Subject: Vacuum lifter for stone slabs

Hello,

We sell equipment to stone yards, and our customers want a battery-powered vacuum lifter that hangs on a crane hook. One worker should take a polished slab from an A-frame rack, lay it flat on a saw table and bring it back. A few times a day the slab must also be turned a quarter turn in its own plane. We expect to sell 500 a year.

Slabs run from 2.4 x 1.2 m to 3.2 x 1.6 m and weigh up to 500 kg. Only one face can be reached. That rating is for dry stone; please tell us what the lifter may carry when the face is wet. The 90 degree tilt must be powered, take no more than 45 s with a full load, and let the worker stand clear.

Please work to EN 13155. At the vacuum level where the warning sounds, the grip must still hold twice the load at any tilt. If the supply fails, the slab must stay up for five minutes with an alarm sounding.

Our service kit is 24 V, and continuous draw may not exceed 385 W. A charge should last 20 slabs in a four-hour half shift. Expect spray and stone dust.

The smallest crane lifts 650 kg at full reach, so the lifter may weigh 150 kg at most. Headroom is short: no more than 1.65 m from the lower edge of the grip to the top of the lifter, with the slab's long side level. The hook is 40 mm thick and 60 mm high at its seat. Its block is 250 mm thick and 300 mm wide, and a slab standing on end must clear it.

We are aiming for a factory cost of 3,000 euros. The builder is a steel fabrication shop that can pay for at most two dedicated tools of over 1,000 euros each.

Regards,
Purchasing

## Design

**Holding a slab by one face**

1. **Eight pads, sized at the worst tilt.** The slab weighs 500 x 9.81 = 4.9 kN. Between upright and flat it slides and pulls away at once. With a friction of 0.5 the worst demand is 4.9 x √(1 + 1/0.5²) = 11.0 kN, so twice the load needs 21.9 kN. I set the warning at 72 kPa. A 236 mm seal then pulls 3.15 kN, and eight pull 25.2 kN. At 65 kPa the eight would still do together, but with a 60 mm slab gripped 50 mm off centre the worst pad would hold only 1.86 times its share. Six pads would reach only 1.72 times the load. Four would need 312 mm seals and would support a long slab in only four places.

2. **Spread for the smallest slab.** Two rows 635 mm apart, with outer pads at 915 mm each side, cover 2,080 x 885 mm, inside 2.4 x 1.2 m. The outer pads sit on arms that draw out 100 mm, which cuts the overhang of a 3.2 m slab from 560 to 460 mm. The inner pads stand at 515 mm each side. With the right ones at 285 mm, the right outer pads would carry about 9% more.

3. **Pads that find the face.** Each pad moves 10 mm on its bolt, pushed out by two springs. Silicone rings carry the slab inside the seal, so the lip only has to seal.

**Hanging and tilting it**

4. **The eye stands 167 mm in front of the slab's face.** Half the hook block is 125 mm, so a slab on end clears it by 42 mm. An eye in the slab's plane would hang plumb, but the block would hit the stone. The price is a lean: a 20 mm slab's centre is 177 mm from the hook line and 1,165 mm below it, which gives 9 degrees for the slab alone and about 7 with the lifter's own weight, whose centre lies almost under the eye. A 60 mm slab leans about 8.

5. **A screw jack tilts the carrier.** Upright, the centre of a 20 mm slab is 147 mm from the hinge: 4.9 kN x 0.147 = 721 N m, about 770 with the frame. A 60 mm slab adds about 100 N m. By hand, 721 N m takes 900 N on a 0.8 m handle. A gear motor on the hinge would need the full torque and a brake. A Tr30 x 6 screw locks itself.
   - Drive: 3.2 N m x 6 x 0.75 at the worm wheel gives 14.4 N m. Through the screw at 38%, that is 5.7 kN.
   - Upright, the lever is 287 mm: 1,640 N m against 770. Flat, it is 168 mm: 960 against about 280.
   - Two UCP204 pillow blocks share the 5.7 kN.
   - The 377 mm stroke at 10 mm/s takes 38 s.

6. **Rotation by hand.** The slab is gripped at its centre, so turning it needs little force. A second gear motor would cost money for a few quarter turns a day. Two 45 x 75 x 20 taper roller bearings carry the hub. A 60 mm thick slab bends the 45 mm spindle at the sleeve's mouth with 4.9 kN x 0.132 m = 647 N m, or 72 MPa. A sprung 16 mm pin locks every 90 degrees at a radius of 93 mm. A slab gripped 50 mm off centre loads it with 245 N m, or 2.6 kN.

**Keeping it light and low**

7. **A mast of two 10 mm plates, 120 mm apart.** The vacuum tank is a 60 x 120 mm tube welded between them, so it is also their spacer. The batteries hang beside the mast. Stacked under the control box, their 166 mm boxes would push the tank up against the eye's end plates, where only 164 mm are free.

8. **A frame of S355 tube.** Hollow sections serve the mass limit. With the arms out and the slab flat, two pads bend a 50 x 50 x 4 rail at the upright with 613 N x (0.34 + 0.84) m = 723 N m, or 75 MPa with the braces ignored. A solid 40 mm spigot slides each arm in its rail, and the inner pad's bolt, which passes through its slot, ends the travel.

**When the power fails**

9. **The valve stays where it was put.** A latching valve keeps the pads joined to the 1.4 litre tank, behind a check valve. The pump keeps the tank between 77 and 80 kPa. A 9 V cell sounds the buzzer if the supply is lost. Air crosses the rotation through the hollow spindle; no wire does.

10. **Two 12 V 12 Ah lead-acid batteries.** They are the cheap choice and fit the mass limit. Twenty slabs take 40 tilts x 38 s x 13 A = 5.5 Ah, controls 2 Ah and the pump at most 1.6 Ah: its speed fades toward 85 kPa, so 77 to 80 kPa takes it up to twice as long as 70 to 75 would. A radio receiver lets the worker stand clear. Its stop cuts the tilt and leaves the vacuum alone.

**Making 500 a year**

- *Tubes and bars:* sawn to length and drilled in jigs. The braces are mitred, and the carrier's holes and the spigots' slots are milled. The lifting eye is bent from round bar.
- *Mast, bearing, cradle and centre plates, lugs:* laser cut. Hinge bores and tapped holes in the weldments are finished after welding, because welding moves them.
- *Hub, spindle, sleeves, pins, trunnions, swivel cap:* turned. Hinge pin and lock pin are hardened and ground.
- *Battery boxes, control hood, chassis:* laser cut and bent, with bend reliefs at the boxes' corners.
- *Pad brackets:* A380 die castings, the first of the two tools. At 4,000 a year this beats milling; it asks for draft and even walls.
- *Suction cups:* silicone pressed onto a primed aluminium disc, the second tool. The disc is laser cut and turned.
- *Manifolds and distributor:* sawn aluminium, drilled and tapped. The motor flange is milled.
- *Springs, sheet foam and rubber, relay board:* coiled, die cut and etched.
- *Bought:* jack, gear motor, controller, bearings, pump, valves, switches, receiver, charger, batteries, fittings and hoses.

**Assembly and service**

1. Weld, bore and coat mast, carrier, cradle, frame and arms.
2. Fit limit switches and hose clips to the mast. Fit bushes, lock and spindle to the carrier, and pin it between the plates.
3. Bolt on the cradle, pass the screw through the mast's window, pin it to the carrier and add the motor.
4. Bolt the hub to the frame, slide it onto the spindle, set the bearings and close the swivel cap.
5. Fit manifolds, arms and pads.
6. Fit charger, batteries, receiver and chassis. Connect hoses and cables with the chassis open, then fit the hood.
7. Set the switches; test for leaks, loss of power and overload.

For service, the hood comes off with four screws, and each battery lid with two wing screws. A pad comes off with one bolt and its hose.

Hoses: eight coiled 8 mm hoses run from pads to manifolds. One main hose, clipped to the mast, hangs free past the hinge. Cables stay on the mast, except the motor's, which has a loop for the cradle's swing.

**Check against the brief**

- *500 kg, dry, twice the load at any tilt:* not shown until friction is measured. At an assumed 0.5 it is 2.30 for the eight pads together, and 2.21 to 2.27 on the worst single pad with the slab centred. A 60 mm slab gripped 50 mm off centre asks 4.9 x √(0.142² + (0.133/0.5 + 0.012)²) = 1.53 kN of the worst pad: 0.142 of the weight pulls away from the face, 0.133 slides along it, and 0.012 comes from the slab's thickness. The pad's 3.15 kN is 2.06 times that. With a friction under 0.48 it falls below twice, and the seals must grow.
- *Wet stone:* 300 kg, assuming a friction of 0.28, which gives the worst pad 2.11 times its share; to be tested.
- *Slab sizes:* met, 2,080 x 885 mm over the pads, 2,280 mm with the arms out.
- *Tilt in 45 s:* 38 s at rated motor speed; to be tested under load.
- *Standing clear:* met, by radio.
- *Five minutes without power:* to be tested on every lifter. A loss under 5 kPa in 5 minutes keeps 77 kPa above 72, and the buzzer must sound throughout on its 9 V cell.
- *24 V, 385 W:* met, (13 + 2.5 + 0.5) A x 24 V = 384 W at the motor's rated torque. A full load needs only about half of that torque.
- *20 slabs per charge:* not shown. The sum is 9.1 Ah, but the 12 Ah are a 20-hour rating; over four hours about 10 remain, and fewer with age. The draw at the real motor torque has to be worked out and tested, and larger batteries fitted if it is too high.
- *Mass, 150 kg:* about 133 kg when the pieces are added up; to be weighed.
- *Headroom, 1.65 m:* met, 1,630 mm plumb and 1,638 mm at the loaded lean.
- *Hook:* met by calculation. The eye is 60 mm wide inside and leaves 103 mm above the mast plates. At the 8 degrees that a 60 mm slab leans, a square-edged hook takes 40 x cos 8° + 60 x sin 8° = 48 mm, which leaves 12 mm; an eye of 50 mm would leave 2 mm. The tube between its legs is as wide, for their welds.
- *Hook block:* met with a slab standing on end, by 42 mm, and while the frame turns: drawn-out arms sweep up to 1,157 mm above the frame's centre, and the hook's seat lies at 1,165 mm. The pads' rims rise to 1,188 mm, but pass 27 mm behind the block. On a mast 150 mm shorter the arms would pass about 140 mm above the seat, within the block's thickness. The longer plates cost about 1.5 kg.
- *EN 13155, spray and dust:* to be tested. Eye, mast and hinge must first be calculated at the standard's overloads, and the jack's bare screw needs bellows, which aren't in the model yet.
- *Two tools over 1,000 euros:* bracket die and cup mould make two. The drilling and welding jigs have to be costed, and none may pass 1,000 euros. The steel-rule dies for foam and rubber cost far less.
- *3,000 euros:* not costed; parts and hours have to be priced before release. Hand rotation, lead-acid batteries, a bought jack and sawn tube serve it.

Weak spots that stay open: a loaded slab hangs 7 to 8 degrees off plumb, which suits leaning racks but not vertical ones; the buyer must tell us the racks' angle. The arm's spigot is most stressed at its slot, an estimated 250 MPa at twice the load with the arm out; a proof test must confirm it. The pump's 85 kPa is its best at sea level. Above about 400 m it can't reach 80 kPa and runs on, at 2.5 Ah an hour; that is 10 Ah in a half shift, too much for the batteries. Above about 850 m the green lamp stays dark. Yards above 400 m need a stronger pump, and we have yet to ask how high they lie.

design.py (build123d, millimetres) builds the pieces and their assembly, and ends with product, the parts list, where each made piece names the folder of its shop programs. Its other words: bodies: what moves as one, the first standing still; joins: how the copies of a body hold; joints: a tree, each at 0 in the pose drawn; stops: copies that meet at the end of a range; loops: pins that close a linkage; couples: gears, screws, belts and cables; followers: pushed along until they touch; springs: their two ends; cables: drawn only; order: each copy with the way it comes from, and how far; show: about six seconds of the product at work; stands: false if it is held, hung or bolted down; mounted: what a wall, door or bench holds; carries: the load of its use; yearly: how many are made in a year; spec: the ratings, loads, sizes and flows of such a product; drives: what moves each axis; tools: tool points with their payload; unit: two parts of one bought reducer or screw. Part 1 of 4:

FILE: design.py
"""Eight-pad vacuum slab lifter: 500 kg, 24 V, tilt by a screw jack, rotation by hand."""
import math

from build123d import *

# Depths (y) count from the pad frame's front face, heights (z) from its centre.

HEAVY, MEDIUM, LIGHT = 10, 6, 3  # plate thicknesses
G8, G8_PITCH, G8_CORE = 9.73, 0.907, 8.8  # ISO 228 G1/8
G4, G4_PITCH, G4_CORE = 13.16, 1.337, 11.8  # ISO 228 G1/4
PITCH = {2: 0.4, 3: 0.5, 4: 0.7, 5: 0.8, 6: 1, 8: 1.25, 10: 1.5, 12: 1.75}  # ISO 261
CORE = {4: 3.3, 5: 4.2, 6: 5, 8: 6.8, 10: 8.5}
CLEAR = {3: 3.2, 4: 4.5, 5: 5.5, 6: 6.6, 8: 9, 10: 11}
HOSE = 8

# Pad frame
TUBE, TUBE_WALL, TUBE_R = 50, 3, 5
SMALL_TUBE, SMALL_WALL, SMALL_R = 30, 4, 6
RAIL_WALL, RAIL_R, BRACE_WALL, BRACE_R = 4, 7, 2.5, 5
RAIL_LENGTH, ROW_PITCH, UPRIGHT_PITCH = 1200, 635, 300
ROW = ROW_PITCH / 2
UPRIGHT_LENGTH = ROW_PITCH - TUBE
PAD_FAR, PAD_OUTER = 515, 915
RAIL_HOLES = (-PAD_FAR, PAD_FAR)
PAD_BOLT_HOLE = 10.5
CLAMP_X, CLAMP_HOLE, CLAMP_LENGTH = 550, 15, 20
WELD_NUT_H, WELD_NUT_COLLAR = 10, (14.8, 0.8)  # DIN 929 M12
BRACE_ANGLE, BRACE_Z = 47, 36
BRACE_X = (UPRIGHT_PITCH + TUBE) / 2
BRACE_LENGTH = (UPRIGHT_LENGTH / 2 - BRACE_Z) / math.sin(math.radians(BRACE_ANGLE))
CENTRE_W, CENTRE_H = UPRIGHT_PITCH - TUBE, 256
LOCK_R, LOCK_SLOT = 93, (26, 16.6)
MANIFOLD_D, MANIFOLD_WALL, MANIFOLD_LENGTH = 20, 5, 614
MANIFOLD_X, MANIFOLD_Y, MANIFOLD_PORT, MANIFOLD_TAP = 395, -12.5, 220, (11, 15)
CLIP_Z, CLIP_REACH = 286, 23

# Extension arms
# Extended and with the slab flat, a pad pulls 613 N at 415 from the rail's mouth. At twice that load the spigot has 250 MPa at its slot, and its weld 60.
ARM_LENGTH, ARM_GAP, ARM_END_T, ARM_TRAVEL = 388, 4, 8, 100
ARM_ROOT = RAIL_LENGTH / 2 + ARM_GAP
ARM_START = ARM_ROOT + ARM_END_T
# The spigot is round-cornered square bar. It has 2 of play in the rail, 0.7 in the least bore of EN 10219; the tube's seam lies at the front
SPIGOT, SPIGOT_R, SPIGOT_LENGTH, SPIGOT_SLOT_W, SPIGOT_COAT = 40, 5, 230, 11, 0.1
SPIGOT_START = ARM_ROOT - SPIGOT_LENGTH
SPIGOT_FRONT = TUBE - RAIL_WALL - SPIGOT_COAT - SPIGOT  # the clamp screw presses it flat onto the rail's rear wall

# Pads
PAD_D, DISC_D, DISC_T, BRACKET_D, BRACKET_T = 250, 182, 10, 180, 7
DISC_REBATE = (170, 3)  # the rubber wraps round the disc's edge into it, and the bracket shuts it in
HEIGHT = ROW + PAD_D / 2  # the frame's centre over the lower pads' rims
PAD_Y, PAD_TRAVEL = 71, 10  # the bracket's underside
PAD_BOLT_Z = PAD_Y - TUBE / 2
PAD_SCREW_R, PAD_SCREW_ANGLES, PAD_BOSS_D, PAD_BOSS_H = 78, (45, 90, 135, 225, 270, 315), 17, 11
PAD_SCREWS = [(PAD_SCREW_R * math.cos(math.radians(a)), PAD_SCREW_R * math.sin(math.radians(a))) for a in PAD_SCREW_ANGLES]
CHEEK_IN, CHEEK_T, CHEEK_SPAN, CHEEK_TOP, DRAFT = 25.5, 7, 160, 60, 1
RIB_X, RIB_T, RIB_REACH, RIB_TOP = 26, 6, 50, 50
GATE_LAND, CAST_FILLET = (50, 3), 1.5
PAD_PORT, PAD_PORT_D, PORT_BOSS_D, PORT_RECESS = (0, 55), 8, 20, (18, 1.6)
PAD_SPRING_X, PAD_SPRING_D, PAD_SPRING_WIRE, PAD_SPRING_POCKET = 55, 20, 1.6, 22
PAD_SPRING_FITTED, PAD_SPRING_FREE, PAD_SPRING_COILS = PAD_Y - TUBE, 27, 3
RUBBER_FLOOR, RUBBER_RINGS, RUBBER_RIB, RUBBER_LIP = 16, (36, 72, 103), 5, 26
SEAL_D = 236  # where the lip meets a slab that lies on the rings
SLAB_Y, SLAB_T = PAD_Y + RUBBER_FLOOR + RUBBER_RIB, 20  # a gripped slab lies on the cups' rings
SCREEN_D, SCREEN_T = 14, 2
PAD_BOLT_GRIP = 2 * (CHEEK_IN + CHEEK_T)  # the nut seats on the bolt's shoulder, and the cheeks stay free

# Rotation: two taper roller bearings 32009 and a lip seal 60 x 75 x 7
SPINDLE_D, BEARING_OD, BEARING_T, CUP_W, SEAL_W = 45, 75, 20, 15.5, 7
HUB_FRONT, HUB_SHOULDER, HUB_STEP, HUB_BACK = -18, (10, 16), 34, 38  # the nut stands clear of the hub, for a hook spanner
HUB_PILOT, HUB_D, HUB_REAR_D, HUB_BORE, HUB_SCREW_R, CAP_SCREW_R = 86, 120, 100, 67, 52, 44
HUB_SCREWS = [(HUB_SCREW_R * math.cos(math.radians(a)), HUB_SCREW_R * math.sin(math.radians(a))) for a in range(30, 390, 60)]
CAP_SCREWS = [(CAP_SCREW_R * math.cos(math.radians(a)), CAP_SCREW_R * math.sin(math.radians(a))) for a in range(45, 405, 90)]
HUB_TAP, CAP_TAP = (13, 17), (12, 15)
SLEEVE_D, SLEEVE_FRONT, SLEEVE_BORE, SLEEVE_ROUGH = 60, -72, SPINDLE_D, 44.4
SPINDLE_SEAT = SPINDLE_D - 0.01  # h6: the cones stand still against the load, and slide to be set
SLEEVE_LENGTH = HUB_SHOULDER[0] - BEARING_T - SLEEVE_FRONT
HEAD_T, SPINDLE_THREAD, SPINDLE_PITCH, SPINDLE_BORE, SPINDLE_TAP = 6, (105, 123.5), 1.5, 8, (11, 15)
NUT_D, NUT_H, NUT_FACE, NUT_SLOT = 65, 10, 56, (6, 2.5)  # KM 9, ISO 2982
TAB_WASHER_D, TAB_WASHER_T, TAB_W, TAB_IN, TABS = 69, 1.25, 6, 2.5, 17  # MB 9
KEYWAY_W, KEYWAY_DEPTH, KEYWAY_START = 6.5, 3, 104
TAIL_D, TAIL_END, GROOVES, GROOVE_W, GROOVE_D = 17.8, 136.5, (128, 133), 2.5, 15
DOWEL_AT, DOWEL_D, DOWEL_LENGTH, DOWEL_ROOM = (23, 12.5), 4, 12, (4.2, 8)
CAP_T, CAP_BOSS_D, CAP_H, CAP_PILOT, CAP_BELL = 20, 44, 41.5, 2, (71, 14.5)
CAP_BORE, CAP_BORE_DEPTH, CAP_ROOM, CAP_PORT_Z = 18.1, 27.5, (12, 36.5), 33.5

# Carrier, hinge and lock
CARRIER_W, CARRIER_D, CARRIER_WALL, CARRIER_R = 100, 50, 4, 6
CARRIER_BOTTOM, CARRIER_TOP = -118, 365
HINGE_Y, HINGE_Z, TILT = -45, 52, 90
CARRIER_FRONT = HINGE_Y - CARRIER_D / 2
WELD_PLAY, BUSH_PRESS = 0.1, 0.05
BOSS_D, BOSS_LENGTH, BUSH_OD, BOSS_ROUGH, BUSH_LENGTH, BUSH_FLANGE = 35, 116.4, 28, 27, 21.5, 1.5
HINGE_D, HINGE_PIN_D, HINGE_TAP = 25, 24.95, (21, 26)
# The lock pin runs in two PTFE-lined bushes 61 apart, so that the pull on the knob doesn't cock it
LOCK_SLEEVE_D, LOCK_FRONT, LOCK_LENGTH, LOCK_WALL, LOCK_ROOM = 24, -80, 76, 12, 16.5
NOSE_BUSH, STEM_BUSH, LOCK_PLAY = (16, 18, 20), (10, 12, 10), 0.04  # bore, outside, length
LOCK_PIN_D, LOCK_STEM_D = NOSE_BUSH[0] - LOCK_PLAY, STEM_BUSH[0] - LOCK_PLAY
LOCK_GUIDE_D, LOCK_TRAVEL, LOCK_BODY, LOCK_TIP, LOCK_THREAD = 13, 14, 54, 89, 17
LOCK_SPRING_D, LOCK_SPRING_WIRE, LOCK_SPRING_FREE, LOCK_SPRING_COILS = 15.8, 1.2, 58, 8
LOCK_SPRING_FITTED = LOCK_BODY - LOCK_WALL
LEVER_REACH, LEVER_W, LEVER_END_D, LEVER_ANGLE = 56, 12, 24, -8
REST_AT, REST_LUG, REST_Y = (64, -72), (28, 26), -64
# Parked, the lever sits with a notch over the rest bolt's head, and the pin stays 2 clear of the centre plate. Let go, it passes 2 before the spindle's head
LEVER_NOTCH, LEVER_NOTCH_AT, REST_CLEAR = (14, 2), math.dist(REST_AT, (0, -LOCK_R)), 1
STRIKER, UPRIGHT_SWITCH_Z = (20, 24), 135
CLEVIS_Y, CLEVIS_Z, CLEVIS_D, CLEVIS_R, CLEVIS_FOOT, CLEVIS_SHOULDER = -95, 335, 16, 19, 54, 50
CLEVIS_WIDTH = CLEVIS_SHOULDER - 0.4

# Mast
MAST_GAP, MAST_TOP, MAST_FRONT, MAST_BACK, LEG_R = 120, 1062, -105, -45, 27  # drawn-out arms turn below the hook's seat
MAST_W = MAST_GAP + 2 * HEAVY
BEARING_PLATE_W, BEARING_PLATE_Z, BEARING_PLATE_Y = 274, (232, 408), -150
WINDOW_W, WINDOW_Z = 60, (255, 352)
KNEE, HEEL, WAIST_Z = (-125, 85), 150, 300
ACCESS_D, CABLE_HOLE_D, CABLE_HOLE_Z, DRIVE_HOLE_Z = 34, 18, 556, 520
HOSE_CLIPS, HOSE_CLIP_REACH, HOSE_CLIP_T = [(76, 345), (40, 241)], 12, 1.2  # on the bearing plate, behind the jack
EYE_Y = (MAST_FRONT + MAST_BACK) / 2
EYE_BLOCK, EYE_BLOCK_Z, EYE_SCREW_PITCH, EYE_END = (60, 80), 1018, 42, (68, 88)
EYE_BLOCK_WALL, EYE_BLOCK_R, EYE_BLOCK_LENGTH, MAST_TOP_R = 6, 10, MAST_GAP - 2 * HEAVY, 12
EYE_D, EYE_LEG, EYE_FOOT = 22, 145, 990
EYE_R = (EYE_BLOCK[0] + EYE_D) / 2
STOP_BAR_H, STOP_BAR_T, STOP_Z, STOP_PAD_W = 30, 20, 205, 80
TANK_Z, TANK_LENGTH, TANK_DEPTH = 573, 234, MAST_BACK - MAST_FRONT
BATTERY_BAR_W, BATTERY_BAR_Z = 210, (425, 565)
RECEIVER_Y, RECEIVER_Z, RECEIVER_TAB, RECEIVER_MOUNT = -200, 371, (66, 40), 30
SWITCH, SWITCH_NOSE, SWITCH_HOLE_IN, SWITCH_HOLE_PITCH, SWITCH_STROKE = (40, 55, 16), 12, 8, 25, 2
SWITCH_HOLE = 6  # each limit switch can be set 1 mm either way
FLAT_SWITCH_AT = (HINGE_Y - HINGE_Z, HINGE_Z + CARRIER_D / 2 + SWITCH_NOSE)
UPRIGHT_SWITCH_AT = (CARRIER_FRONT - SWITCH_NOSE, UPRIGHT_SWITCH_Z)
SWITCH_HOLES = [p for s in (-0.5, 0.5) for p in ((FLAT_SWITCH_AT[0] + s * SWITCH_HOLE_PITCH, FLAT_SWITCH_AT[1] + SWITCH_HOLE_IN),
                                                 (UPRIGHT_SWITCH_AT[0] - SWITCH_HOLE_IN, UPRIGHT_SWITCH_AT[1] + s * SWITCH_HOLE_PITCH))]

# Tilt drive. Pillow blocks UCP204; gearhead of frame 90 (PCD 104, shaft 15 with a 5 key); screw Tr30 x 6
PILLOW_H, PILLOW_BOLTS, PILLOW_FOOT, PILLOW_X, PILLOW_SHORT, JOURNAL_D = 33.3, 95, 14, 117, 12.7, 20
TRUNNION_Y, TRUNNION_Z = BEARING_PLATE_Y - HEAVY - PILLOW_H, 310
PILLOW_SCREWS = [(s * PILLOW_X, TRUNNION_Z + t * PILLOW_BOLTS / 2) for s in (-1, 1) for t in (-1, 1)]
CRADLE_W, CRADLE_REACH, CRADLE_Y, CRADLE_R, CRADLE_HOLE, CRADLE_INSET = 134, 100, (-108, 62), 24, 48, 7
TRUNNION_D, TRUNNION_END = 30, 137
JACK_FOOT, JACK_FOOT_Y, JACK_FOOT_T, JACK_D, JACK_H, JACK_TOP = 120, (-102, 58), 15, 96, 66, 80
JACK_SCREWS = [(x, y) for x in (-46, 46) for y in (-89, 43)]
JACK_SEAT = CRADLE_REACH + HEAVY
WORM_Y, WORM_Z, WORM_BOX, WORM_HALF, WORM_SEAT, WORM_D, WHEEL_D = -50, 42, 52, 57, 42, 25, 74
SCREW_D, SCREW_LEAD, WORM_RATIO, GEARHEAD_RATIO, MOTOR_RPM = 30, 6, 6, 5, 3000
SCREW_EYE_D, SCREW_EYE_W, SCREW_BUSH_OD, SCREW_COLLAR = 38, 28, 18, (32, 6)
MOTOR_FRAME, MOTOR_PCD, MOTOR_PILOT, MOTOR_SHAFT, MOTOR_KEY, MOTOR_CORNER = 90, 104, 34, 15, 5, 8
GEARHEAD_LENGTH, MOTOR_PLATE_T, MOTOR_D, MOTOR_LENGTH, MOTOR_CAP = 70, 10, 83, 145, 39
MOTOR_SCREWS = [(s * MOTOR_PCD / 8**0.5, t * MOTOR_PCD / 8**0.5) for s in (-1, 1) for t in (-1, 1)]
FLANGE_H, FLANGE_T, FLANGE_NECK_R, FLANGE_PILOT, FLANGE_PILOT_H, FLANGE_SEAT, FLANGE_COUNTERBORE = 24, 10, 6, 41.95, 1.5, 12, 10
FLANGE_SCREWS = [(s * 19, t * 19) for s in (-1, 1) for t in (-1, 1)]
END_CAP_T, OIL_PLUG_AT = 3, (20, WORM_Y - 4, WORM_Z + WORM_BOX / 2)


def jack_line(tilt):
    """From the trunnion to the clevis pin at a tilt: the length, and the angle above level."""
    c, s = math.cos(math.radians(tilt)), math.sin(math.radians(tilt))
    back, up = CLEVIS_Y - HINGE_Y, CLEVIS_Z - HINGE_Z
    y, z = HINGE_Y + back * c + up * s - TRUNNION_Y, HINGE_Z - back * s + up * c - TRUNNION_Z
    return math.hypot(y, z), math.degrees(math.atan2(z, y))


JACK_CLOSED, JACK_ANGLE = jack_line(0)
JACK_OPEN = jack_line(TILT)[0]
JACK_STROKE = JACK_OPEN - JACK_CLOSED
SCREW_LENGTH = JACK_OPEN + JACK_SEAT + JACK_TOP  # from the eye to the stop collar

# Battery boxes, for 12 V 12 Ah blocks of 151 x 98 x 95
BATTERY, BLADE_UP, BLADE_PITCH = (95, 151, 98), 60, 60
BOX_X, BOX_W, BOX_DEPTH, BOX_H, BOX_Z, BOX_T, BOX_LIP, BOX_TONGUE = 107, 105, 135, 166, 497, 1.5, 20, 6
WING_PITCH, WING_IN, CLINCH_M5, CLINCH_M4 = 100, 13, 6.4, 5.4
LID_TAB, LID_TAB_PITCH, BOX_GROMMET = (20, 6), 90, (48, CABLE_HOLE_Z - BOX_Z)
ANGLE, ANGLE_T, ANGLE_LENGTH, ANGLE_HOLE, ANGLE_HOLE_IN, ANGLE_HOLE_PITCH, ANGLE_Z = 30, 3, 120, 7, 18, 90, 505
CUSHION, PACKING_T, PACKING_NECK, PACKING_HALF = (70, 120, 8), 8, 8, 42
CHARGER, CHARGER_Z = (116, 82, 100), 453
CHARGER_SCREWS = [(x, z) for x in (-40, 40) for z in (-16, 24)]
CHARGER_LID_SCREWS, CHARGER_SOCKET = [(-30, 8), (30, 8)], (0, 26)
GROMMET_HOLE = 16
FUSE_HOLDER, FUSE_LEADS, FUSE_Z = (34, 14, 36), 20, 510

# Control box: x across, y up from its floor, z out from the mast
HOOD_W, HOOD_H, HOOD_DEPTH, HOOD_T, HOOD_R, HOOD_Z = 160, 315, 150, 1.2, 1.5, 497
HOOD_FRONT_H, HOOD_TOP_DEPTH = 198, 90
HOOD_OUTLINE = [(0, 0), (HOOD_DEPTH, 0), (HOOD_DEPTH, HOOD_FRONT_H), (HOOD_TOP_DEPTH, HOOD_H), (0, HOOD_H)]
SLOPE = math.degrees(math.atan2(HOOD_DEPTH - HOOD_TOP_DEPTH, HOOD_H - HOOD_FRONT_H))
PANEL = Pos(0, HOOD_FRONT_H, HOOD_DEPTH) * Rot(-SLOPE, 0, 0)
LAMP_X, LAMP_UP, BUTTON_UP, SELECTOR_UP, METER_UP = 49, 48, 110, 76, 28
PANEL_HOLES = [(s * LAMP_X, up, d) for s in (-1, 1) for up, d in ((LAMP_UP, 22.3), (BUTTON_UP, 12.2))] + [(0, SELECTOR_UP, 22.3)]
METER_HOLE, GAUGE_UP, GAUGE_D, GAUGE_HOLE, LEGEND_T = (43, 24), 119, 51, 44, 0.8
HOOD_SCREWS = [(12, 130), (12, 290)]  # (out, up)
FILTER_AT = (85, 192)
VENTS, VENT = [(x, out) for x in (-45, 0, 45) for out in (12, 22, 32)], (34, 4)  # in the floor, for the pump's exhaust and the buzzer's sound: (across, out)
CHASSIS_T, CHASSIS_W, CHASSIS_Y, CHASSIS_FLANGE = 1.5, 157.2, (3, 312), 22
CHASSIS_STUDS = [(-3, 88), (45, 88), (-20, 299), (20, 299)]
CHASSIS_GROMMETS = {"battery": (-22, 64), "charger": (-1, 50)}
CHASSIS_GLANDS, GLAND_HOLE = {"motor": (-22, 14), "limits": (-22, 39), "receiver": (-1, 26)}, 16.2
TANK_PORTS, TANK_PORT_D, TANK_PORT_CLEAR, TANK_SOCKET_H = [(19, 224), (19, 266)], 8, 28, 12
PUMP_AT, PUMP_D, PUMP_MOUNT, PUMP_FOOT_T, PUMP_AXIS = (38, 104), 60, 15, 3, 35
PUMP_FEET = [(s * 20, t * 86) for s in (-1, 1) for t in (-1, 1)]
VALVE_AT, VALVE_FEET, VALVE_FOOT_T = (-40, 112), [(-16, -21), (-16, 21)], 3
CONTROLLER, CONTROLLER_AT, CONTROLLER_FOOT_T = (40, 48, 30), (-55, 44), 3
CONTROLLER_FEET, CONTROLLER_SOCKET, CONTROLLER_SOCKET_H = [(0, -31), (0, 31)], (-10, -16), 8
BOARD, BOARD_T, BOARD_AT, BOARD_STANDOFF = (72, 146), 1.6, (-37, 216), 10
BOARD_HOLES = [(s * 31.5, y) for s in (-1, 1) for y in (-68.5, 0, 68.5)]
PLUGS = {"battery": (0.5, -66), "controller supply": (-17.5, -66), "charger": (18.5, -66), "pump": (27, -52), "valve": (6, 22), "controller": (-28, 22),
         "pump switch": (30.25, 22), "warning switch": (20, 22), "limits": (-26.25, 34), "receiver": (-10, 34), "panel": (12.5, 34)}
POWER_PITCH = 7.2  # XT60
FUSE_PEG, FUSE_PEG_D = (-2.4, -56.25), 2.4  # locates the holder of the drive's ATO fuse
BLOCK, BLOCK_AT, BLOCK_BORE_AT, BLOCK_BORE_DEPTH = (30, 92, 25), (56, 251), (5, 10), 87
BLOCK_PORTS, BLOCK_HOLES, BLOCK_TAP = (-35, -14, 7, 28), [(-9, -25), (-9, 18)], 10
STUD_HOLE, STANDOFF_HOLE = 4, 4.2

UP, DOWN = (Align.CENTER, Align.CENTER, Align.MIN), (Align.CENTER, Align.CENTER, Align.MAX)
ALONG_X, ALONG_Y = (0, 90, 0), (-90, 0, 0)


def half_section(*corners):
    """The section of a round piece, from its corners as (diameter, z)."""
    with BuildSketch(Plane.XZ, mode=Mode.PRIVATE) as section:
        Polygon(*[(d / 2, z) for d, z in corners], align=None)
    return section.sketch


def box_section(plane, w, h, wall, r):
    """A cold-formed hollow section to EN 10219."""
    with BuildSketch(plane, mode=Mode.PRIVATE) as section:
        RectangleRounded(w, h, r)
        RectangleRounded(w - 2 * wall, h - 2 * wall, r - wall, mode=Mode.SUBTRACT)
    return section.sketch


def hexagon(flats, z=0):
    with BuildSketch(Plane.XY.offset(z), mode=Mode.PRIVATE) as section:
        RegularPolygon(flats / 2, 6, major_radius=False)
    return section.sketch


def inset(corners, t):
    """An open line of corners, moved t to its left."""
    ways = [(Vector(b) - Vector(a)).normalized() for a, b in zip(corners, corners[1:])]
    lefts = [Vector(-w.Y, w.X) for w in ways]
    moved = [Vector(c) + (a + b) * (t / (1 + a.dot(b))) for c, a, b in zip(corners, lefts[:1] + lefts, lefts + lefts[-1:])]
    return [(p.X, p.Y) for p in moved]


def bent_section(plane, corners, t, r):
    """The section of bent sheet, from the corners of its outside, turning left; r is the inner radius."""
    with BuildSketch(plane, mode=Mode.PRIVATE) as section:
        with BuildLine():
            inner = inset(corners, t)
            FilletPolyline(*corners, radius=r + t)
            FilletPolyline(*inner, radius=r)
            Line(corners[0], inner[0])
            Line(corners[-1], inner[-1])
        make_face()
    return section.sketch


def tangent(point, centre, r, side):
    """Where a line from the point touches the circle."""
    dx, dy = point[0] - centre[0], point[1] - centre[1]
    angle = math.atan2(dy, dx) + side * math.acos(r / math.hypot(dx, dy))
    return centre[0] + r * math.cos(angle), centre[1] + r * math.sin(angle)


# ---- Pad frame and arms ----

def make_rail():
    with BuildPart() as rail:
        extrude(box_section(Plane.YZ, TUBE, TUBE, RAIL_WALL, RAIL_R), RAIL_LENGTH / 2, both=True)
        with Locations(*[(x, 0, 0) for x in RAIL_HOLES]):
            Cylinder(PAD_BOLT_HOLE / 2, TUBE, rotation=ALONG_Y, mode=Mode.SUBTRACT)
        with Locations((-CLAMP_X, 0, 0), (CLAMP_X, 0, 0)):
            Cylinder(CLAMP_HOLE / 2, TUBE, align=UP, mode=Mode.SUBTRACT)
    return rail.part


def make_upright():
    with BuildPart() as upright:
        extrude(box_section(Plane.YZ, TUBE, TUBE, TUBE_WALL, TUBE_R), UPRIGHT_LENGTH / 2, both=True)
    return upright.part


def make_brace():
    with BuildPart() as brace:
        extrude(box_section(Plane.YZ.offset(-SMALL_TUBE), SMALL_TUBE, SMALL_TUBE, BRACE_WALL, BRACE_R), BRACE_LENGTH + 2 * SMALL_TUBE)
        split(bisect_by=Plane.YZ.rotated((0, 0, -BRACE_ANGLE)), keep=Keep.TOP)
        split(bisect_by=Plane((BRACE_LENGTH, 0, 0), z_dir=Plane.YZ.rotated((0, 0, 90 - BRACE_ANGLE)).z_dir), keep=Keep.BOTTOM)
    return brace.part


def make_cross_bar():
    with BuildPart() as bar:
        extrude(box_section(Plane.YZ, SMALL_TUBE, SMALL_TUBE, SMALL_WALL, SMALL_R), CENTRE_W / 2, both=True)
    return bar.part


def make_centre_plate():
    with BuildPart() as plate:
        with BuildSketch():
            Rectangle(CENTRE_W, CENTRE_H)
            Circle((HUB_PILOT + 0.4) / 2, mode=Mode.SUBTRACT)
            with PolarLocations(LOCK_R, 4):
                SlotOverall(*LOCK_SLOT, mode=Mode.SUBTRACT)
        extrude(amount=HEAVY)
        with Locations(*HUB_SCREWS):
            Hole(CLEAR[8] / 2)
    return plate.part


HUB_OUTSIDE = [(HUB_PILOT - 2, HUB_FRONT), (HUB_PILOT, HUB_FRONT + 1), (HUB_PILOT, HEAVY), (HUB_D - 3, HEAVY), (HUB_D - 1, HEAVY + 1),
               (HUB_D - 1, HUB_STEP - 1), (HUB_D - 3, HUB_STEP), (HUB_REAR_D, HUB_STEP), (HUB_REAR_D, HUB_BACK - 0.5), (HUB_REAR_D - 1, HUB_BACK)]
HUB_SEAT = BEARING_OD - 0.03  # N7: the cups turn with the load
HUB_INSIDE = [(HUB_SEAT + 1.6, HUB_FRONT), (HUB_SEAT, HUB_FRONT + 0.8), (HUB_SEAT, HUB_SHOULDER[0]), (HUB_BORE, HUB_SHOULDER[0]),
              (HUB_BORE, HUB_SHOULDER[1]), (HUB_SEAT, HUB_SHOULDER[1]), (HUB_SEAT, HUB_BACK - 0.8), (HUB_SEAT + 1.6, HUB_BACK)]


def make_hub():
    with BuildPart() as hub:
        revolve(half_section(*HUB_OUTSIDE, *HUB_INSIDE[::-1]), Axis.Z)
        with Locations(*[Pos(x, y, HEAVY) * Rot(180, 0, 0) for x, y in HUB_SCREWS]):
            CounterBoreHole(CORE[8] / 2, 8 / 2, *HUB_TAP)
        with Locations(*[(x, y, HUB_BACK) for x, y in CAP_SCREWS]):
            CounterBoreHole(CORE[5] / 2, 5 / 2, *CAP_TAP)
    return hub.part


CAP_OUTSIDE = [(BEARING_OD - 1.1, -CAP_PILOT), (BEARING_OD - 0.1, 0.5 - CAP_PILOT), (BEARING_OD - 0.1, 0), (HUB_REAR_D - 1, 0), (HUB_REAR_D - 1, CAP_T - 0.5),
               (HUB_REAR_D - 2, CAP_T), (CAP_BOSS_D, CAP_T), (CAP_BOSS_D, CAP_H - 1), (CAP_BOSS_D - 2, CAP_H)]
CAP_INSIDE = [(CAP_BELL[0] + 1, -CAP_PILOT), (CAP_BELL[0], 0.5 - CAP_PILOT), CAP_BELL, (CAP_BORE + 1, CAP_BELL[1]), (CAP_BORE, CAP_BELL[1] + 1.2), (CAP_BORE, CAP_BORE_DEPTH),
              (CAP_ROOM[0], CAP_BORE_DEPTH), CAP_ROOM]


def make_swivel_cap():
    with BuildPart() as cap:
        revolve(half_section(*CAP_OUTSIDE, (0, CAP_H), (0, CAP_ROOM[1]), *CAP_INSIDE[::-1]), Axis.Z)
        with Locations(*CAP_SCREWS):
            Hole(CLEAR[5] / 2)
        with Locations((0, 0, CAP_PORT_Z)):
            Cylinder(G8 / 2, CAP_BOSS_D, rotation=ALONG_X, mode=Mode.SUBTRACT)
    return cap.part


def make_manifold():
    with BuildPart() as manifold:
        Cylinder(MANIFOLD_D / 2, MANIFOLD_LENGTH)
        Cylinder(MANIFOLD_D / 2 - MANIFOLD_WALL, MANIFOLD_LENGTH, mode=Mode.SUBTRACT)
        with Locations(Pos(0, 0, MANIFOLD_LENGTH / 2), Pos(0, 0, -MANIFOLD_LENGTH / 2) * Rot(180, 0, 0)):
            CounterBoreHole(G4_CORE / 2, G4 / 2, *MANIFOLD_TAP)
        with Locations(*[Location((0, 0, z), ALONG_X) for z in (-MANIFOLD_PORT, MANIFOLD_PORT)], Location((0, 0, 0), ALONG_Y)):
            Cylinder(G8 / 2, MANIFOLD_D, align=UP, mode=Mode.SUBTRACT)
    return manifold.part


def make_arm():
    with BuildPart() as arm:
        extrude(box_section(Plane.YZ, TUBE, TUBE, TUBE_WALL, TUBE_R), ARM_LENGTH)
        with Locations((PAD_OUTER - ARM_START, 0, 0)):
            Cylinder(PAD_BOLT_HOLE / 2, TUBE, rotation=ALONG_Y, mode=Mode.SUBTRACT)
    return arm.part


def make_arm_end_plate():
    with BuildPart() as plate:
        with BuildSketch():
            RectangleRounded(TUBE, TUBE, TUBE_R)
        extrude(amount=ARM_END_T)
    return plate.part


SPIGOT_SLOT, SPIGOT_SLOT_X, SPIGOT_SLOT_Z = ARM_TRAVEL + 10, PAD_FAR - ARM_TRAVEL / 2 - SPIGOT_START, SPIGOT_FRONT + SPIGOT / 2 - TUBE / 2


def make_arm_spigot():
    with BuildPart() as spigot:
        with BuildSketch(Plane.YZ):
            RectangleRounded(SPIGOT, SPIGOT, SPIGOT_R)
        extrude(amount=SPIGOT_LENGTH)
        with BuildSketch(Plane.XZ):
            with Locations((SPIGOT_SLOT_X, SPIGOT_SLOT_Z)):
                SlotOverall(SPIGOT_SLOT, SPIGOT_SLOT_W)
        extrude(amount=SPIGOT, both=True, mode=Mode.SUBTRACT)
    return spigot.part


# ---- Pads: z = 0 between bracket and disc, the slab toward -z ----

def pad_bolt_slot():
    with BuildSketch(Plane.XZ, mode=Mode.PRIVATE) as slot:
        with Locations((0, PAD_BOLT_Z - PAD_TRAVEL / 2)):
            SlotOverall(PAD_TRAVEL + 10, PAD_BOLT_HOLE, rotation=90)
    return slot.sketch


def make_pad_bracket(port=True, slots=True):
    lean = (CHEEK_TOP - BRACKET_T) * math.tan(math.radians(DRAFT))
    with BuildPart() as bracket:
        with BuildSketch(Plane.XZ):
            with BuildLine():
                arch = ThreePointArc((-CHEEK_SPAN / 2, BRACKET_T), (0, CHEEK_TOP), (CHEEK_SPAN / 2, BRACKET_T))
                Line(arch @ 0, arch @ 1)
            make_face()
        extrude(amount=BRACKET_D / 2, both=True)
        with BuildSketch(Plane.YZ):
            Polygon((CHEEK_IN, BRACKET_T), (CHEEK_IN + CHEEK_T, BRACKET_T), (CHEEK_IN + CHEEK_T - lean, CHEEK_TOP + 1), (CHEEK_IN + lean, CHEEK_TOP + 1), align=None)
            mirror(about=Plane.YZ)
        extrude(amount=CHEEK_SPAN, both=True, mode=Mode.INTERSECT)
        Cone(BRACKET_D / 2, BRACKET_D / 2 - 0.4, BRACKET_T, align=UP)
        root = CHEEK_IN + CHEEK_T / 2
        for x, side in [(x, side) for x in (-RIB_X, RIB_X) for side in (-1, 1)]:
            for z, t, reach in ((BRACKET_T, RIB_T, RIB_REACH), (RIB_TOP, RIB_T - 2, CHEEK_IN + CHEEK_T + 1)):
                with BuildSketch(Plane.XY.offset(z)):
                    with Locations((x, side * (root + reach) / 2)):
                        Rectangle(t, reach - root)
            loft()
        fillet([e for e in bracket.edges() if abs(e.center().Z - BRACKET_T) < 0.01 and e.geom_type == GeomType.LINE and e.length > 10], CAST_FILLET)
        Box(BRACKET_D / 2, *GATE_LAND, align=(Align.MIN, Align.CENTER, Align.MIN))
        with Locations(*[(x, y, BRACKET_T) for x, y in PAD_SCREWS]):
            Cone(PAD_BOSS_D / 2 + 0.4, PAD_BOSS_D / 2, PAD_BOSS_H - BRACKET_T, align=UP)
        with Locations((*PAD_PORT, BRACKET_T)):
            Cone(PORT_BOSS_D / 2 + 0.4, PORT_BOSS_D / 2, PAD_BOSS_H - BRACKET_T, align=UP)
        with Locations(*PAD_SCREWS):
            Cone(CLEAR[8] / 2, CLEAR[8] / 2 + 0.3, PAD_BOSS_H, align=UP, mode=Mode.SUBTRACT)
        with Locations((-PAD_SPRING_X, 0), (PAD_SPRING_X, 0)):
            Cone(PAD_SPRING_POCKET / 2, PAD_SPRING_POCKET / 2 + 0.3, BRACKET_T, align=UP, mode=Mode.SUBTRACT)
        with Locations(PAD_PORT):
            Cone(PORT_RECESS[0] / 2 + 0.1, PORT_RECESS[0] / 2, PORT_RECESS[1], align=UP, mode=Mode.SUBTRACT)  # for an O-ring 14 x 2
            if port:
                Cylinder(G8 / 2, PAD_BOSS_H, align=UP, mode=Mode.SUBTRACT)
        if slots:
            extrude(pad_bolt_slot(), BRACKET_D / 2, both=True, mode=Mode.SUBTRACT)
    return bracket.part


DISC_EDGE = [(DISC_REBATE[0], 0), (DISC_REBATE[0], -DISC_REBATE[1]), (DISC_D, -DISC_REBATE[1]), (DISC_D, -DISC_T)]


def make_pad_disc():
    with BuildPart() as disc:
        revolve(half_section((0, 0), *DISC_EDGE, (0, -DISC_T)), Axis.Z)
        with Locations(*PAD_SCREWS):
            Hole(8 / 2)
        with Locations(PAD_PORT):
            Hole(PAD_PORT_D / 2)
    return disc.part


RUBBER_BACK = [(DISC_D + 8, 0), (DISC_D + 18, -6), (SEAL_D - 6, -10), (PAD_D, 2.5 - RUBBER_LIP), (PAD_D, -RUBBER_LIP)]
RUBBER_FACE = [(PAD_D - 4, -RUBBER_LIP), (SEAL_D, -RUBBER_FLOOR - RUBBER_RIB), (SEAL_D - 14, -RUBBER_FLOOR), (0, -RUBBER_FLOOR)]


def make_pad_rubber():
    with BuildPart() as rubber:
        for r in RUBBER_RINGS:  # the slab lies on these
            revolve(half_section((2 * r - 8, -RUBBER_FLOOR), (2 * r - 5, -RUBBER_FLOOR - RUBBER_RIB), (2 * r + 5, -RUBBER_FLOOR - RUBBER_RIB), (2 * r + 8, -RUBBER_FLOOR)), Axis.Z)
        with Locations(Rot(0, 0, 30), Rot(0, 0, -30)):
            Box(SEAL_D, 6, 2 * RUBBER_LIP, mode=Mode.SUBTRACT)  # air ways
        revolve(half_section((0, -DISC_T), *DISC_EDGE[::-1], *RUBBER_BACK, *RUBBER_FACE), Axis.Z)
        with Locations((*PAD_PORT, -RUBBER_FLOOR)):
            Cylinder((SCREEN_D - 0.4) / 2, SCREEN_T, align=UP, mode=Mode.SUBTRACT)
            Cylinder(PAD_PORT_D / 2, RUBBER_FLOOR, align=UP, mode=Mode.SUBTRACT)
    return rubber.part


def ring(outside, bore, height):
    with BuildPart() as piece:
        Cylinder(outside / 2, height, align=UP)
        Hole(bore / 2)
    return piece.part


def make_pad_spring():
    """The room that the coil takes."""
    return ring(PAD_SPRING_D, PAD_SPRING_D - 2 * PAD_SPRING_WIRE, PAD_SPRING_FITTED)


# ---- Carrier, spindle and lock ----

def make_carrier():
    with BuildPart() as carrier:
        extrude(box_section(Plane.ZX.offset(CARRIER_BOTTOM), CARRIER_D, CARRIER_W, CARRIER_WALL, CARRIER_R), CARRIER_TOP - CARRIER_BOTTOM)
        Hole(SLEEVE_D / 2)
        with Locations((0, -LOCK_R)):
            Hole(LOCK_SLEEVE_D / 2)
        with Locations((0, HINGE_Z, 0)):
            Cylinder(BOSS_D / 2, CARRIER_W, rotation=ALONG_X, mode=Mode.SUBTRACT)
    return carrier.part


def bush_corners(d, bore, length):
    """Outside and inside of a plain sleeve with broken edges."""
    return ([(d - 1, 0), (d, 0.5), (d, length - 0.5), (d - 1, length)],
            [(bore + 1.6, 0), (bore, 0.8), (bore, length - 0.8), (bore + 1.6, length)])


def make_spindle_sleeve():
    outside, inside = bush_corners(SLEEVE_D - WELD_PLAY, SLEEVE_BORE, SLEEVE_LENGTH)
    with BuildPart() as sleeve:
        revolve(half_section(*outside, *inside[::-1]), Axis.Z)
        with Locations(DOWEL_AT):
            Hole(DOWEL_ROOM[0] / 2, DOWEL_ROOM[1])
    return sleeve.part


def make_hinge_boss():
    outside, inside = bush_corners(BOSS_D - WELD_PLAY, BUSH_OD, BOSS_LENGTH)
    with BuildPart() as boss:
        revolve(half_section(*outside, *inside[::-1]), Axis.Z)
    return boss.part


def make_lock_sleeve():
    with BuildPart() as sleeve:
        Cylinder((LOCK_SLEEVE_D - WELD_PLAY) / 2, LOCK_LENGTH, align=UP)
        chamfer(sleeve.edges().filter_by(GeomType.CIRCLE), 0.5)
        with Locations((0, 0, LOCK_LENGTH)):
            CounterBoreHole(STEM_BUSH[1] / 2, LOCK_ROOM / 2, LOCK_LENGTH - LOCK_WALL)
            Hole(NOSE_BUSH[1] / 2, NOSE_BUSH[2])
    return sleeve.part


SPINDLE_OUTSIDE = [(SLEEVE_D - 2, -HEAD_T), (SLEEVE_D, 1 - HEAD_T), (SLEEVE_D, 0), (SPINDLE_SEAT, 0), (SPINDLE_SEAT, SPINDLE_THREAD[1] - 1), (SPINDLE_SEAT - 2, SPINDLE_THREAD[1]),
                   (TAIL_D, SPINDLE_THREAD[1]), (TAIL_D, TAIL_END - 1), (TAIL_D - 1, TAIL_END)]


def make_spindle():
    with BuildPart() as spindle:
        revolve(half_section((SPINDLE_BORE, -HEAD_T), *SPINDLE_OUTSIDE, (SPINDLE_BORE, TAIL_END)), Axis.Z)
        for z in GROOVES:  # for O-rings 15 x 2
            revolve(half_section((GROOVE_D, z - GROOVE_W / 2), (SPINDLE_D / 2, z - GROOVE_W / 2), (SPINDLE_D / 2, z + GROOVE_W / 2), (GROOVE_D, z + GROOVE_W / 2)), Axis.Z, mode=Mode.SUBTRACT)
        with Locations(Pos(0, 0, -HEAD_T) * Rot(180, 0, 0)):
            CounterBoreHole(G4_CORE / 2, G4 / 2, *SPINDLE_TAP)
        with Locations(DOWEL_AT):
            Hole((DOWEL_D - 0.02) / 2, HEAD_T)
        with BuildSketch(Plane.YZ.offset(SPINDLE_D / 2)):  # for the tab washer
            SlotCenterPoint((0, SPINDLE_THREAD[1]), (0, KEYWAY_START + KEYWAY_W / 2), KEYWAY_W)
        extrude(amount=-KEYWAY_DEPTH, mode=Mode.SUBTRACT)
    return spindle.part


def make_hinge_pin():
    with BuildPart() as pin:
        Cylinder(HINGE_PIN_D / 2, MAST_W)
        chamfer(pin.edges().filter_by(GeomType.CIRCLE), 1)
        with Locations(Pos(0, 0, MAST_W / 2), Pos(0, 0, -MAST_W / 2) * Rot(180, 0, 0)):
            CounterBoreHole(CORE[10] / 2, 10 / 2, *HINGE_TAP)
    return pin.part


LOCK_GUIDE, LOCK_RELIEF = LOCK_WALL + LOCK_TRAVEL, (6.2, 2.5)
LOCK_PIN_OUTSIDE = [(6.2, -LOCK_THREAD), (8, 0.9 - LOCK_THREAD), (8, 0), (LOCK_STEM_D, 0), (LOCK_STEM_D, LOCK_GUIDE), (LOCK_GUIDE_D, LOCK_GUIDE), (LOCK_GUIDE_D, LOCK_BODY),
                    (LOCK_PIN_D, LOCK_BODY), (LOCK_PIN_D, LOCK_TIP - 2), (LOCK_PIN_D - 2.4, LOCK_TIP)]


def make_lock_pin():
    with BuildPart() as pin:
        revolve(half_section((0, -LOCK_THREAD), *LOCK_PIN_OUTSIDE, (0, LOCK_TIP)), Axis.Z)
        revolve(half_section((LOCK_RELIEF[0], 0), (LOCK_GUIDE_D, 0), (LOCK_GUIDE_D, -LOCK_RELIEF[1]), (LOCK_RELIEF[0], -LOCK_RELIEF[1])), Axis.Z, mode=Mode.SUBTRACT)
    return pin.part


def make_lock_spring():
    """The room that the coil takes."""
    return ring(LOCK_SPRING_D, LOCK_SPRING_D - 2 * LOCK_SPRING_WIRE, LOCK_SPRING_FITTED)


def make_lock_lever():
    with BuildPart() as lever:
        with BuildSketch() as outline:
            with Locations((0, 0), (LEVER_REACH, 0)):
                Circle(LEVER_END_D / 2)
            Rectangle(LEVER_REACH, LEVER_W, align=(Align.MIN, Align.CENTER))
            fillet([v for v in outline.vertices() if abs(v.Y) > 1], 8)
        extrude(amount=MEDIUM)
        Hole(8.2 / 2)
        with Locations((LEVER_REACH, 0)):
            Hole(6 / 2)
        with Locations((LEVER_NOTCH_AT, 0)):
            Cylinder(LEVER_NOTCH[0] / 2, LEVER_NOTCH[1], align=UP, mode=Mode.SUBTRACT)
    return lever.part


def make_rest_lug():
    with BuildPart() as lug:
        with BuildSketch() as outline:
            Rectangle(*REST_LUG)
            fillet(outline.vertices().group_by(Axis.X)[-1], 10)
        extrude(amount=HEAVY)
        Hole(8 / 2)
    return lug.part


def make_striker():
    with BuildPart() as striker:
        with BuildSketch():
            RectangleRounded(*STRIKER, 2)
        extrude(amount=MEDIUM)
    return striker.part


def make_clevis_lug():
    foot = [(CARRIER_FRONT - CLEVIS_Y, s * CLEVIS_FOOT / 2) for s in (-1, 1)]
    with BuildPart() as lug:
        with BuildSketch():
            Circle(CLEVIS_R)
            Polygon(*foot, tangent(foot[1], (0, 0), CLEVIS_R, 1), tangent(foot[0], (0, 0), CLEVIS_R, -1), align=None)
        extrude(amount=HEAVY)
        Hole(CLEVIS_D / 2)
    return lug.part


# ---- Mast: the side plates are drawn in the lifter's y and z ----

EYE_SCREWS = [(EYE_Y, EYE_BLOCK_Z + s * EYE_SCREW_PITCH / 2) for s in (-1, 1)]
CABLE_HOLES = [(EYE_Y, z) for z in (CABLE_HOLE_Z, DRIVE_HOLE_Z)]
HOSE_CLIP_SCREWS = [(x + HOSE_CLIP_REACH, z) for x, z in HOSE_CLIPS]


def make_mast_plate():
    hinge, heel = (HINGE_Y, HINGE_Z), (HINGE_Y + LEG_R, HEEL)
    shoulder = (MAST_FRONT, BEARING_PLATE_Z[1] + MAST_FRONT - BEARING_PLATE_Y)
    with BuildPart() as plate:
        with BuildSketch() as outline:
            Polygon((HINGE_Y + LEG_R, HINGE_Z), heel, (MAST_BACK, WAIST_Z), (MAST_BACK, MAST_TOP), (MAST_FRONT, MAST_TOP), shoulder,
                    (BEARING_PLATE_Y, BEARING_PLATE_Z[1]), (BEARING_PLATE_Y, BEARING_PLATE_Z[0]), KNEE, tangent(KNEE, hinge, LEG_R, 1), align=None)
            fillet([v for v in outline.vertices() if v.Y > MAST_TOP - 1], MAST_TOP_R)
            fillet([v for v in outline.vertices() if min(math.dist((v.X, v.Y), p) for p in (KNEE, heel, shoulder)) < 1], 30)
            with Locations(hinge):
                Circle(LEG_R)
        extrude(amount=HEAVY)
        for places, d in (([hinge], HINGE_D), ([(CLEVIS_Y, CLEVIS_Z)], ACCESS_D), (CABLE_HOLES, CABLE_HOLE_D), (EYE_SCREWS, CLEAR[10]), (SWITCH_HOLES, SWITCH_HOLE)):
            with Locations(*places):
                Hole(d / 2)
    return plate.part


def make_bearing_plate():
    with BuildPart() as plate:
        with BuildSketch():
            with Locations((0, sum(BEARING_PLATE_Z) / 2 - TRUNNION_Z)):
                RectangleRounded(BEARING_PLATE_W, BEARING_PLATE_Z[1] - BEARING_PLATE_Z[0], 2)
            with Locations((0, sum(WINDOW_Z) / 2 - TRUNNION_Z)):
                RectangleRounded(WINDOW_W, WINDOW_Z[1] - WINDOW_Z[0], 12, mode=Mode.SUBTRACT)
        extrude(amount=HEAVY)
        for screws, d in ((PILLOW_SCREWS, 10), (HOSE_CLIP_SCREWS, 4)):
            with Locations(*[(x, z - TRUNNION_Z) for x, z in screws]):
                Hole(d / 2)
    return plate.part


def make_stop_bar():
    with BuildPart() as bar:
        Box(MAST_GAP, STOP_BAR_H, STOP_BAR_T, align=UP)
    return bar.part


def make_stop_pad():
    with BuildPart() as pad:
        with BuildSketch():
            RectangleRounded(STOP_PAD_W, STOP_BAR_H - 4, 3)
        extrude(amount=LIGHT)
    return pad.part


TANK_HOLES = [(x, HOOD_Z + up - TANK_Z) for x, up in TANK_PORTS]


def make_tank():
    with BuildPart() as tank:
        extrude(box_section(Plane.ZX, TANK_DEPTH, MAST_GAP, TUBE_WALL, TUBE_R), TANK_LENGTH)
        with Locations(*TANK_HOLES):
            Cylinder(TANK_PORT_D / 2, TANK_DEPTH, align=UP, mode=Mode.SUBTRACT)
    return tank.part


def make_tank_end():
    with BuildPart() as end:
        with BuildSketch():
            RectangleRounded(MAST_GAP - TUBE_WALL, TANK_DEPTH - TUBE_WALL, TUBE_R - TUBE_WALL / 2)
        extrude(amount=LIGHT)
    return end.part


BRACKET_SCREWS = [(s * (BOX_X - ANGLE_HOLE_IN), ANGLE_Z + t * ANGLE_HOLE_PITCH / 2) for s in (-1, 1) for t in (-1, 1)]


def make_battery_bar():
    with BuildPart() as bar:
        with BuildSketch():
            with Locations((0, sum(BATTERY_BAR_Z) / 2 - CHARGER_Z)):
                RectangleRounded(BATTERY_BAR_W, BATTERY_BAR_Z[1] - BATTERY_BAR_Z[0], 6)
        extrude(amount=MEDIUM)
        with Locations(*[(x, z - CHARGER_Z) for x, z in BRACKET_SCREWS]):
            Hole(6 / 2)
        with Locations(*CHARGER_SCREWS):
            Hole(CLEAR[5] / 2)
    return bar.part


def make_receiver_tab():
    with BuildPart() as tab:
        with BuildSketch() as outline:
            with Locations((BEARING_PLATE_Y - RECEIVER_Y, 0)):
                Rectangle(*RECEIVER_TAB, align=(Align.MAX, Align.CENTER))
            fillet(outline.vertices().group_by(Axis.X)[0], 12)
        extrude(amount=MEDIUM)
        Hole(CLEAR[8] / 2)
    return tab.part


def make_eye_block():
    with BuildPart() as block:
        extrude(box_section(Plane.YZ, *EYE_BLOCK, EYE_BLOCK_WALL, EYE_BLOCK_R), EYE_BLOCK_LENGTH / 2, both=True)
    return block.part


def make_eye_end_plate():
    with BuildPart() as plate:
        with BuildSketch():
            RectangleRounded(*EYE_END, MAST_TOP_R)
        extrude(amount=HEAVY)
        with GridLocations(0, EYE_SCREW_PITCH, 1, 2):
            Hole(10 / 2)
    return plate.part


def make_lifting_eye():
    with BuildPart() as eye:
        with BuildLine(Plane.YZ):
            Line((-EYE_R, 0), (-EYE_R, EYE_LEG))
            ThreePointArc((-EYE_R, EYE_LEG), (0, EYE_LEG + EYE_R), (EYE_R, EYE_LEG))
            Line((EYE_R, EYE_LEG), (EYE_R, 0))
        with BuildSketch():
            with Locations((0, -EYE_R)):
                Circle(EYE_D / 2)
        sweep()
    return eye.part


# ---- Cradle and motor flange ----

def make_cradle_plate():
    with BuildPart() as plate:
        with BuildSketch():
            with Locations((0, sum(CRADLE_Y) / 2)):
                RectangleRounded(CRADLE_W, CRADLE_Y[1] - CRADLE_Y[0], 3)
        extrude(amount=HEAVY)
        Hole(CRADLE_HOLE / 2)
        with Locations(*JACK_SCREWS):
            Hole(10 / 2)
    return plate.part


def make_cradle_cheek():
    foot = [(-CRADLE_REACH, CRADLE_Y[1] - CRADLE_INSET), (-CRADLE_REACH, CRADLE_Y[0] + CRADLE_INSET)]
    with BuildPart() as cheek:
        with BuildSketch():
            Circle(CRADLE_R)
            Polygon(*foot, tangent(foot[1], (0, 0), CRADLE_R, 1), tangent(foot[0], (0, 0), CRADLE_R, -1), align=None)
        extrude(amount=HEAVY)
        Hole((JOURNAL_D + 0.3) / 2)
    return cheek.part


TRUNNION_COLLAR, TRUNNION_TIP = PILLOW_X - PILLOW_SHORT - CRADLE_W / 2, TRUNNION_END - CRADLE_W / 2
TRUNNION_OUTSIDE = [(JOURNAL_D - 2, -HEAVY), (JOURNAL_D, 1 - HEAVY), (JOURNAL_D, 0), (TRUNNION_D, 0), (TRUNNION_D, TRUNNION_COLLAR - 2), (TRUNNION_D - 4, TRUNNION_COLLAR),
                    (JOURNAL_D - 0.01, TRUNNION_COLLAR), (JOURNAL_D - 0.01, TRUNNION_TIP - 1), (JOURNAL_D - 2, TRUNNION_TIP)]


def make_trunnion():
    with BuildPart() as trunnion:
        revolve(half_section((0, -HEAVY), *TRUNNION_OUTSIDE, (0, TRUNNION_TIP)), Axis.Z)
    return trunnion.part


def make_motor_flange():
    with BuildPart() as flange:
        Cylinder(FLANGE_PILOT / 2, FLANGE_PILOT_H, align=DOWN)
        with BuildSketch():
            RectangleRounded(WORM_BOX, WORM_BOX, FLANGE_NECK_R)
        extrude(amount=FLANGE_H - FLANGE_T)
        with BuildSketch(Plane.XY.offset(FLANGE_H)):
            RectangleRounded(MOTOR_FRAME, MOTOR_FRAME, MOTOR_CORNER)
        extrude(amount=-FLANGE_T)
        with Locations((0, 0, FLANGE_H)):
            CounterSinkHole(MOTOR_PILOT / 2, MOTOR_PILOT / 2 + 0.5, counter_sink_angle=90)
            with Locations(*FLANGE_SCREWS):
                CounterBoreHole(CLEAR[5] / 2, FLANGE_COUNTERBORE / 2, FLANGE_H - FLANGE_SEAT)
            with Locations(*MOTOR_SCREWS):
                Hole(6 / 2)
    return flange.part


# ---- Battery boxes: the wall next to the mast lies on z = 0, the front is toward +x ----

BOX_RELIEF = 2 * BOX_T + 0.3
BOX_ACROSS = [(-BOX_DEPTH / 2, BOX_W + BOX_TONGUE), (-BOX_DEPTH / 2, 0), (BOX_DEPTH / 2, 0), (BOX_DEPTH / 2, BOX_W), (BOX_DEPTH / 2 - BOX_LIP - 2, BOX_W)]
BOX_UPRIGHT = [(-BOX_H / 2, BOX_W), (-BOX_H / 2, 0), (BOX_H / 2, 0), (BOX_H / 2, BOX_W)]

WING_SCREWS = [(BOX_DEPTH / 2 - WING_IN, s * WING_PITCH / 2) for s in (-1, 1)]
BOX_GROMMETS = [(BOX_GROMMET[0], s * BOX_GROMMET[1]) for s in (-1, 1)]
LID_SLOT = (LID_TAB[0] + 0.6, BOX_T + 0.5)


def make_battery_box():
    with BuildPart() as box:
        extrude(bent_section(Plane.XZ, BOX_ACROSS, BOX_T, BOX_T), BOX_H / 2 - BOX_RELIEF, both=True)
        extrude(bent_section(Plane.YZ, BOX_UPRIGHT, BOX_T, BOX_T), BOX_DEPTH / 2 - BOX_RELIEF, both=True)
        with Locations(*[(x, y, BOX_W) for x, y in WING_SCREWS]):
            Hole(CLINCH_M5 / 2, BOX_T)
        with Locations(*BOX_GROMMETS):  # the lower one vents the box
            Hole(GROMMET_HOLE / 2, BOX_T)
        with Locations(*[(-BOX_DEPTH / 2, s * LID_TAB_PITCH / 2, BOX_W + BOX_T / 2) for s in (-1, 1)]):
            Box(2 * BOX_T, *LID_SLOT, mode=Mode.SUBTRACT)
    return box.part


def make_battery_lid():
    with BuildPart() as lid:
        with BuildSketch():
            with Locations((BOX_T / 2, 0)):
                RectangleRounded(BOX_DEPTH - BOX_T - 1, BOX_H, 3)
            with Locations(*[(-BOX_DEPTH / 2 + BOX_T + 0.5, s * LID_TAB_PITCH / 2) for s in (-1, 1)]):
                RectangleRounded(2 * LID_TAB[1], LID_TAB[0], 2)
        extrude(amount=BOX_T)
        with Locations(*WING_SCREWS):
            Hole(6 / 2)
    return lid.part


def make_battery_cushion():
    with BuildPart() as cushion:
        with BuildSketch():
            RectangleRounded(*CUSHION[:2], 5)
        extrude(amount=CUSHION[2])
    return cushion.part


def make_battery_packing():
    """Foam that fills the room over and before the battery."""
    front, top = BOX_T + BATTERY[0] - BOX_DEPTH / 2, BOX_T + BATTERY[1] - BOX_H / 2
    wall, roof, tail = BOX_DEPTH / 2 - BOX_T, BOX_H / 2 - BOX_T, 10 - BOX_DEPTH / 2
    with BuildPart() as packing:
        with BuildSketch():
            Polygon((front, -PACKING_HALF), (wall, -PACKING_HALF), (wall, PACKING_HALF), (front + PACKING_NECK, PACKING_HALF), (front + PACKING_NECK, roof), (tail, roof), (tail, top), (front, top), align=None)
        extrude(amount=PACKING_T)
    return packing.part


def make_battery_bracket():
    with BuildPart() as bracket:
        with BuildSketch():
            Polygon((0, 0), (ANGLE, 0), (ANGLE, ANGLE_T), (ANGLE_T, ANGLE_T), (ANGLE_T, ANGLE), (0, ANGLE), align=None)
        extrude(amount=ANGLE_LENGTH / 2, both=True)
        with Locations(*[Location((ANGLE_HOLE_IN, 0, s * ANGLE_HOLE_PITCH / 2), ALONG_Y) for s in (-1, 1)]):
            Hole(ANGLE_HOLE / 2)
    return bracket.part


# ---- Control box ----

def make_control_hood():
    with BuildPart() as hood:
        extrude(bent_section(Plane.ZY, HOOD_OUTLINE, HOOD_T, HOOD_R), HOOD_W / 2, both=True)
        with Locations((0, GAUGE_UP, HOOD_DEPTH)):
            Hole(GAUGE_HOLE / 2, 2 * HOOD_T)
        with BuildSketch(Plane.XZ):
            with Locations(*VENTS):
                SlotOverall(*VENT)
        extrude(amount=-HOOD_T, mode=Mode.SUBTRACT)
        with Locations(PANEL):
            for x, up, d in PANEL_HOLES:
                with Locations((x, up)):
                    Hole(d / 2, 2 * HOOD_T)
            with Locations((0, METER_UP)):
                Box(*METER_HOLE, 4 * HOOD_T, mode=Mode.SUBTRACT)
    return hood.part


def control_side(holes):
    with BuildPart() as side:
        with BuildSketch() as outline:
            Polygon(*inset(HOOD_OUTLINE, HOOD_T), align=None)
            fillet([v for v in outline.vertices() if v.X > 1], HOOD_R)
        extrude(amount=HOOD_T)
        for x, y, d in holes + [(x, y, 5) for x, y in HOOD_SCREWS]:
            with Locations((x, y)):
                Hole(d / 2)
    return side.part


def make_left_side():
    return control_side([])


def make_right_side():
    return control_side([(*FILTER_AT, 16.2)])


def around(centre, places):
    return [(centre[0] + x, centre[1] + y) for x, y in places]


CHASSIS_OUTLINE = [(-CHASSIS_W / 2, CHASSIS_FLANGE), (-CHASSIS_W / 2, 0), (CHASSIS_W / 2, 0), (CHASSIS_W / 2, CHASSIS_FLANGE)]
CHASSIS_HOLES = [(CHASSIS_STUDS, 8.5), (list(CHASSIS_GROMMETS.values()), GROMMET_HOLE), (list(CHASSIS_GLANDS.values()), GLAND_HOLE), (TANK_PORTS, TANK_PORT_CLEAR),
                 (around(BOARD_AT, BOARD_HOLES), STANDOFF_HOLE),
                 (around(PUMP_AT, PUMP_FEET) + around(VALVE_AT, VALVE_FEET) + around(CONTROLLER_AT, CONTROLLER_FEET) + around(BLOCK_AT, BLOCK_HOLES), STUD_HOLE)]


def make_chassis():
    with BuildPart() as chassis:
        extrude(bent_section(Plane.XZ.offset(-CHASSIS_Y[0]), CHASSIS_OUTLINE, CHASSIS_T, CHASSIS_T), CHASSIS_Y[1] - CHASSIS_Y[0], dir=(0, 1, 0))
        for places, d in CHASSIS_HOLES:
            with Locations(*places):
                Hole(d / 2, CHASSIS_T)
        with Locations(*[(0, up, out) for out, up in HOOD_SCREWS]):
            Cylinder(CLINCH_M4 / 2, CHASSIS_W, rotation=ALONG_X, mode=Mode.SUBTRACT)
    return chassis.part


def make_distributor():
    x, z = BLOCK_BORE_AT
    with BuildPart() as block:
        Box(*BLOCK, align=UP)
        with Locations(Location((x, BLOCK[1] / 2, z), ALONG_Y)):
            CounterBoreHole(G8_CORE / 2, G8 / 2, BLOCK_TAP, BLOCK_BORE_DEPTH)
        with Locations(*[(x, y, BLOCK[2]) for y in BLOCK_PORTS]):
            CounterBoreHole(G8_CORE / 2, G8 / 2, BLOCK_TAP, BLOCK[2] - z)
        with Locations(*BLOCK_HOLES):
            Hole(CLEAR[4] / 2)
    return block.part


def make_relay_board():
    with BuildPart() as board:
        Box(*BOARD, BOARD_T, align=UP)
        with Locations(*BOARD_HOLES):
            Hole(CLEAR[3] / 2)
        with Locations(FUSE_PEG):
            Hole(FUSE_PEG_D / 2)
    return board.part
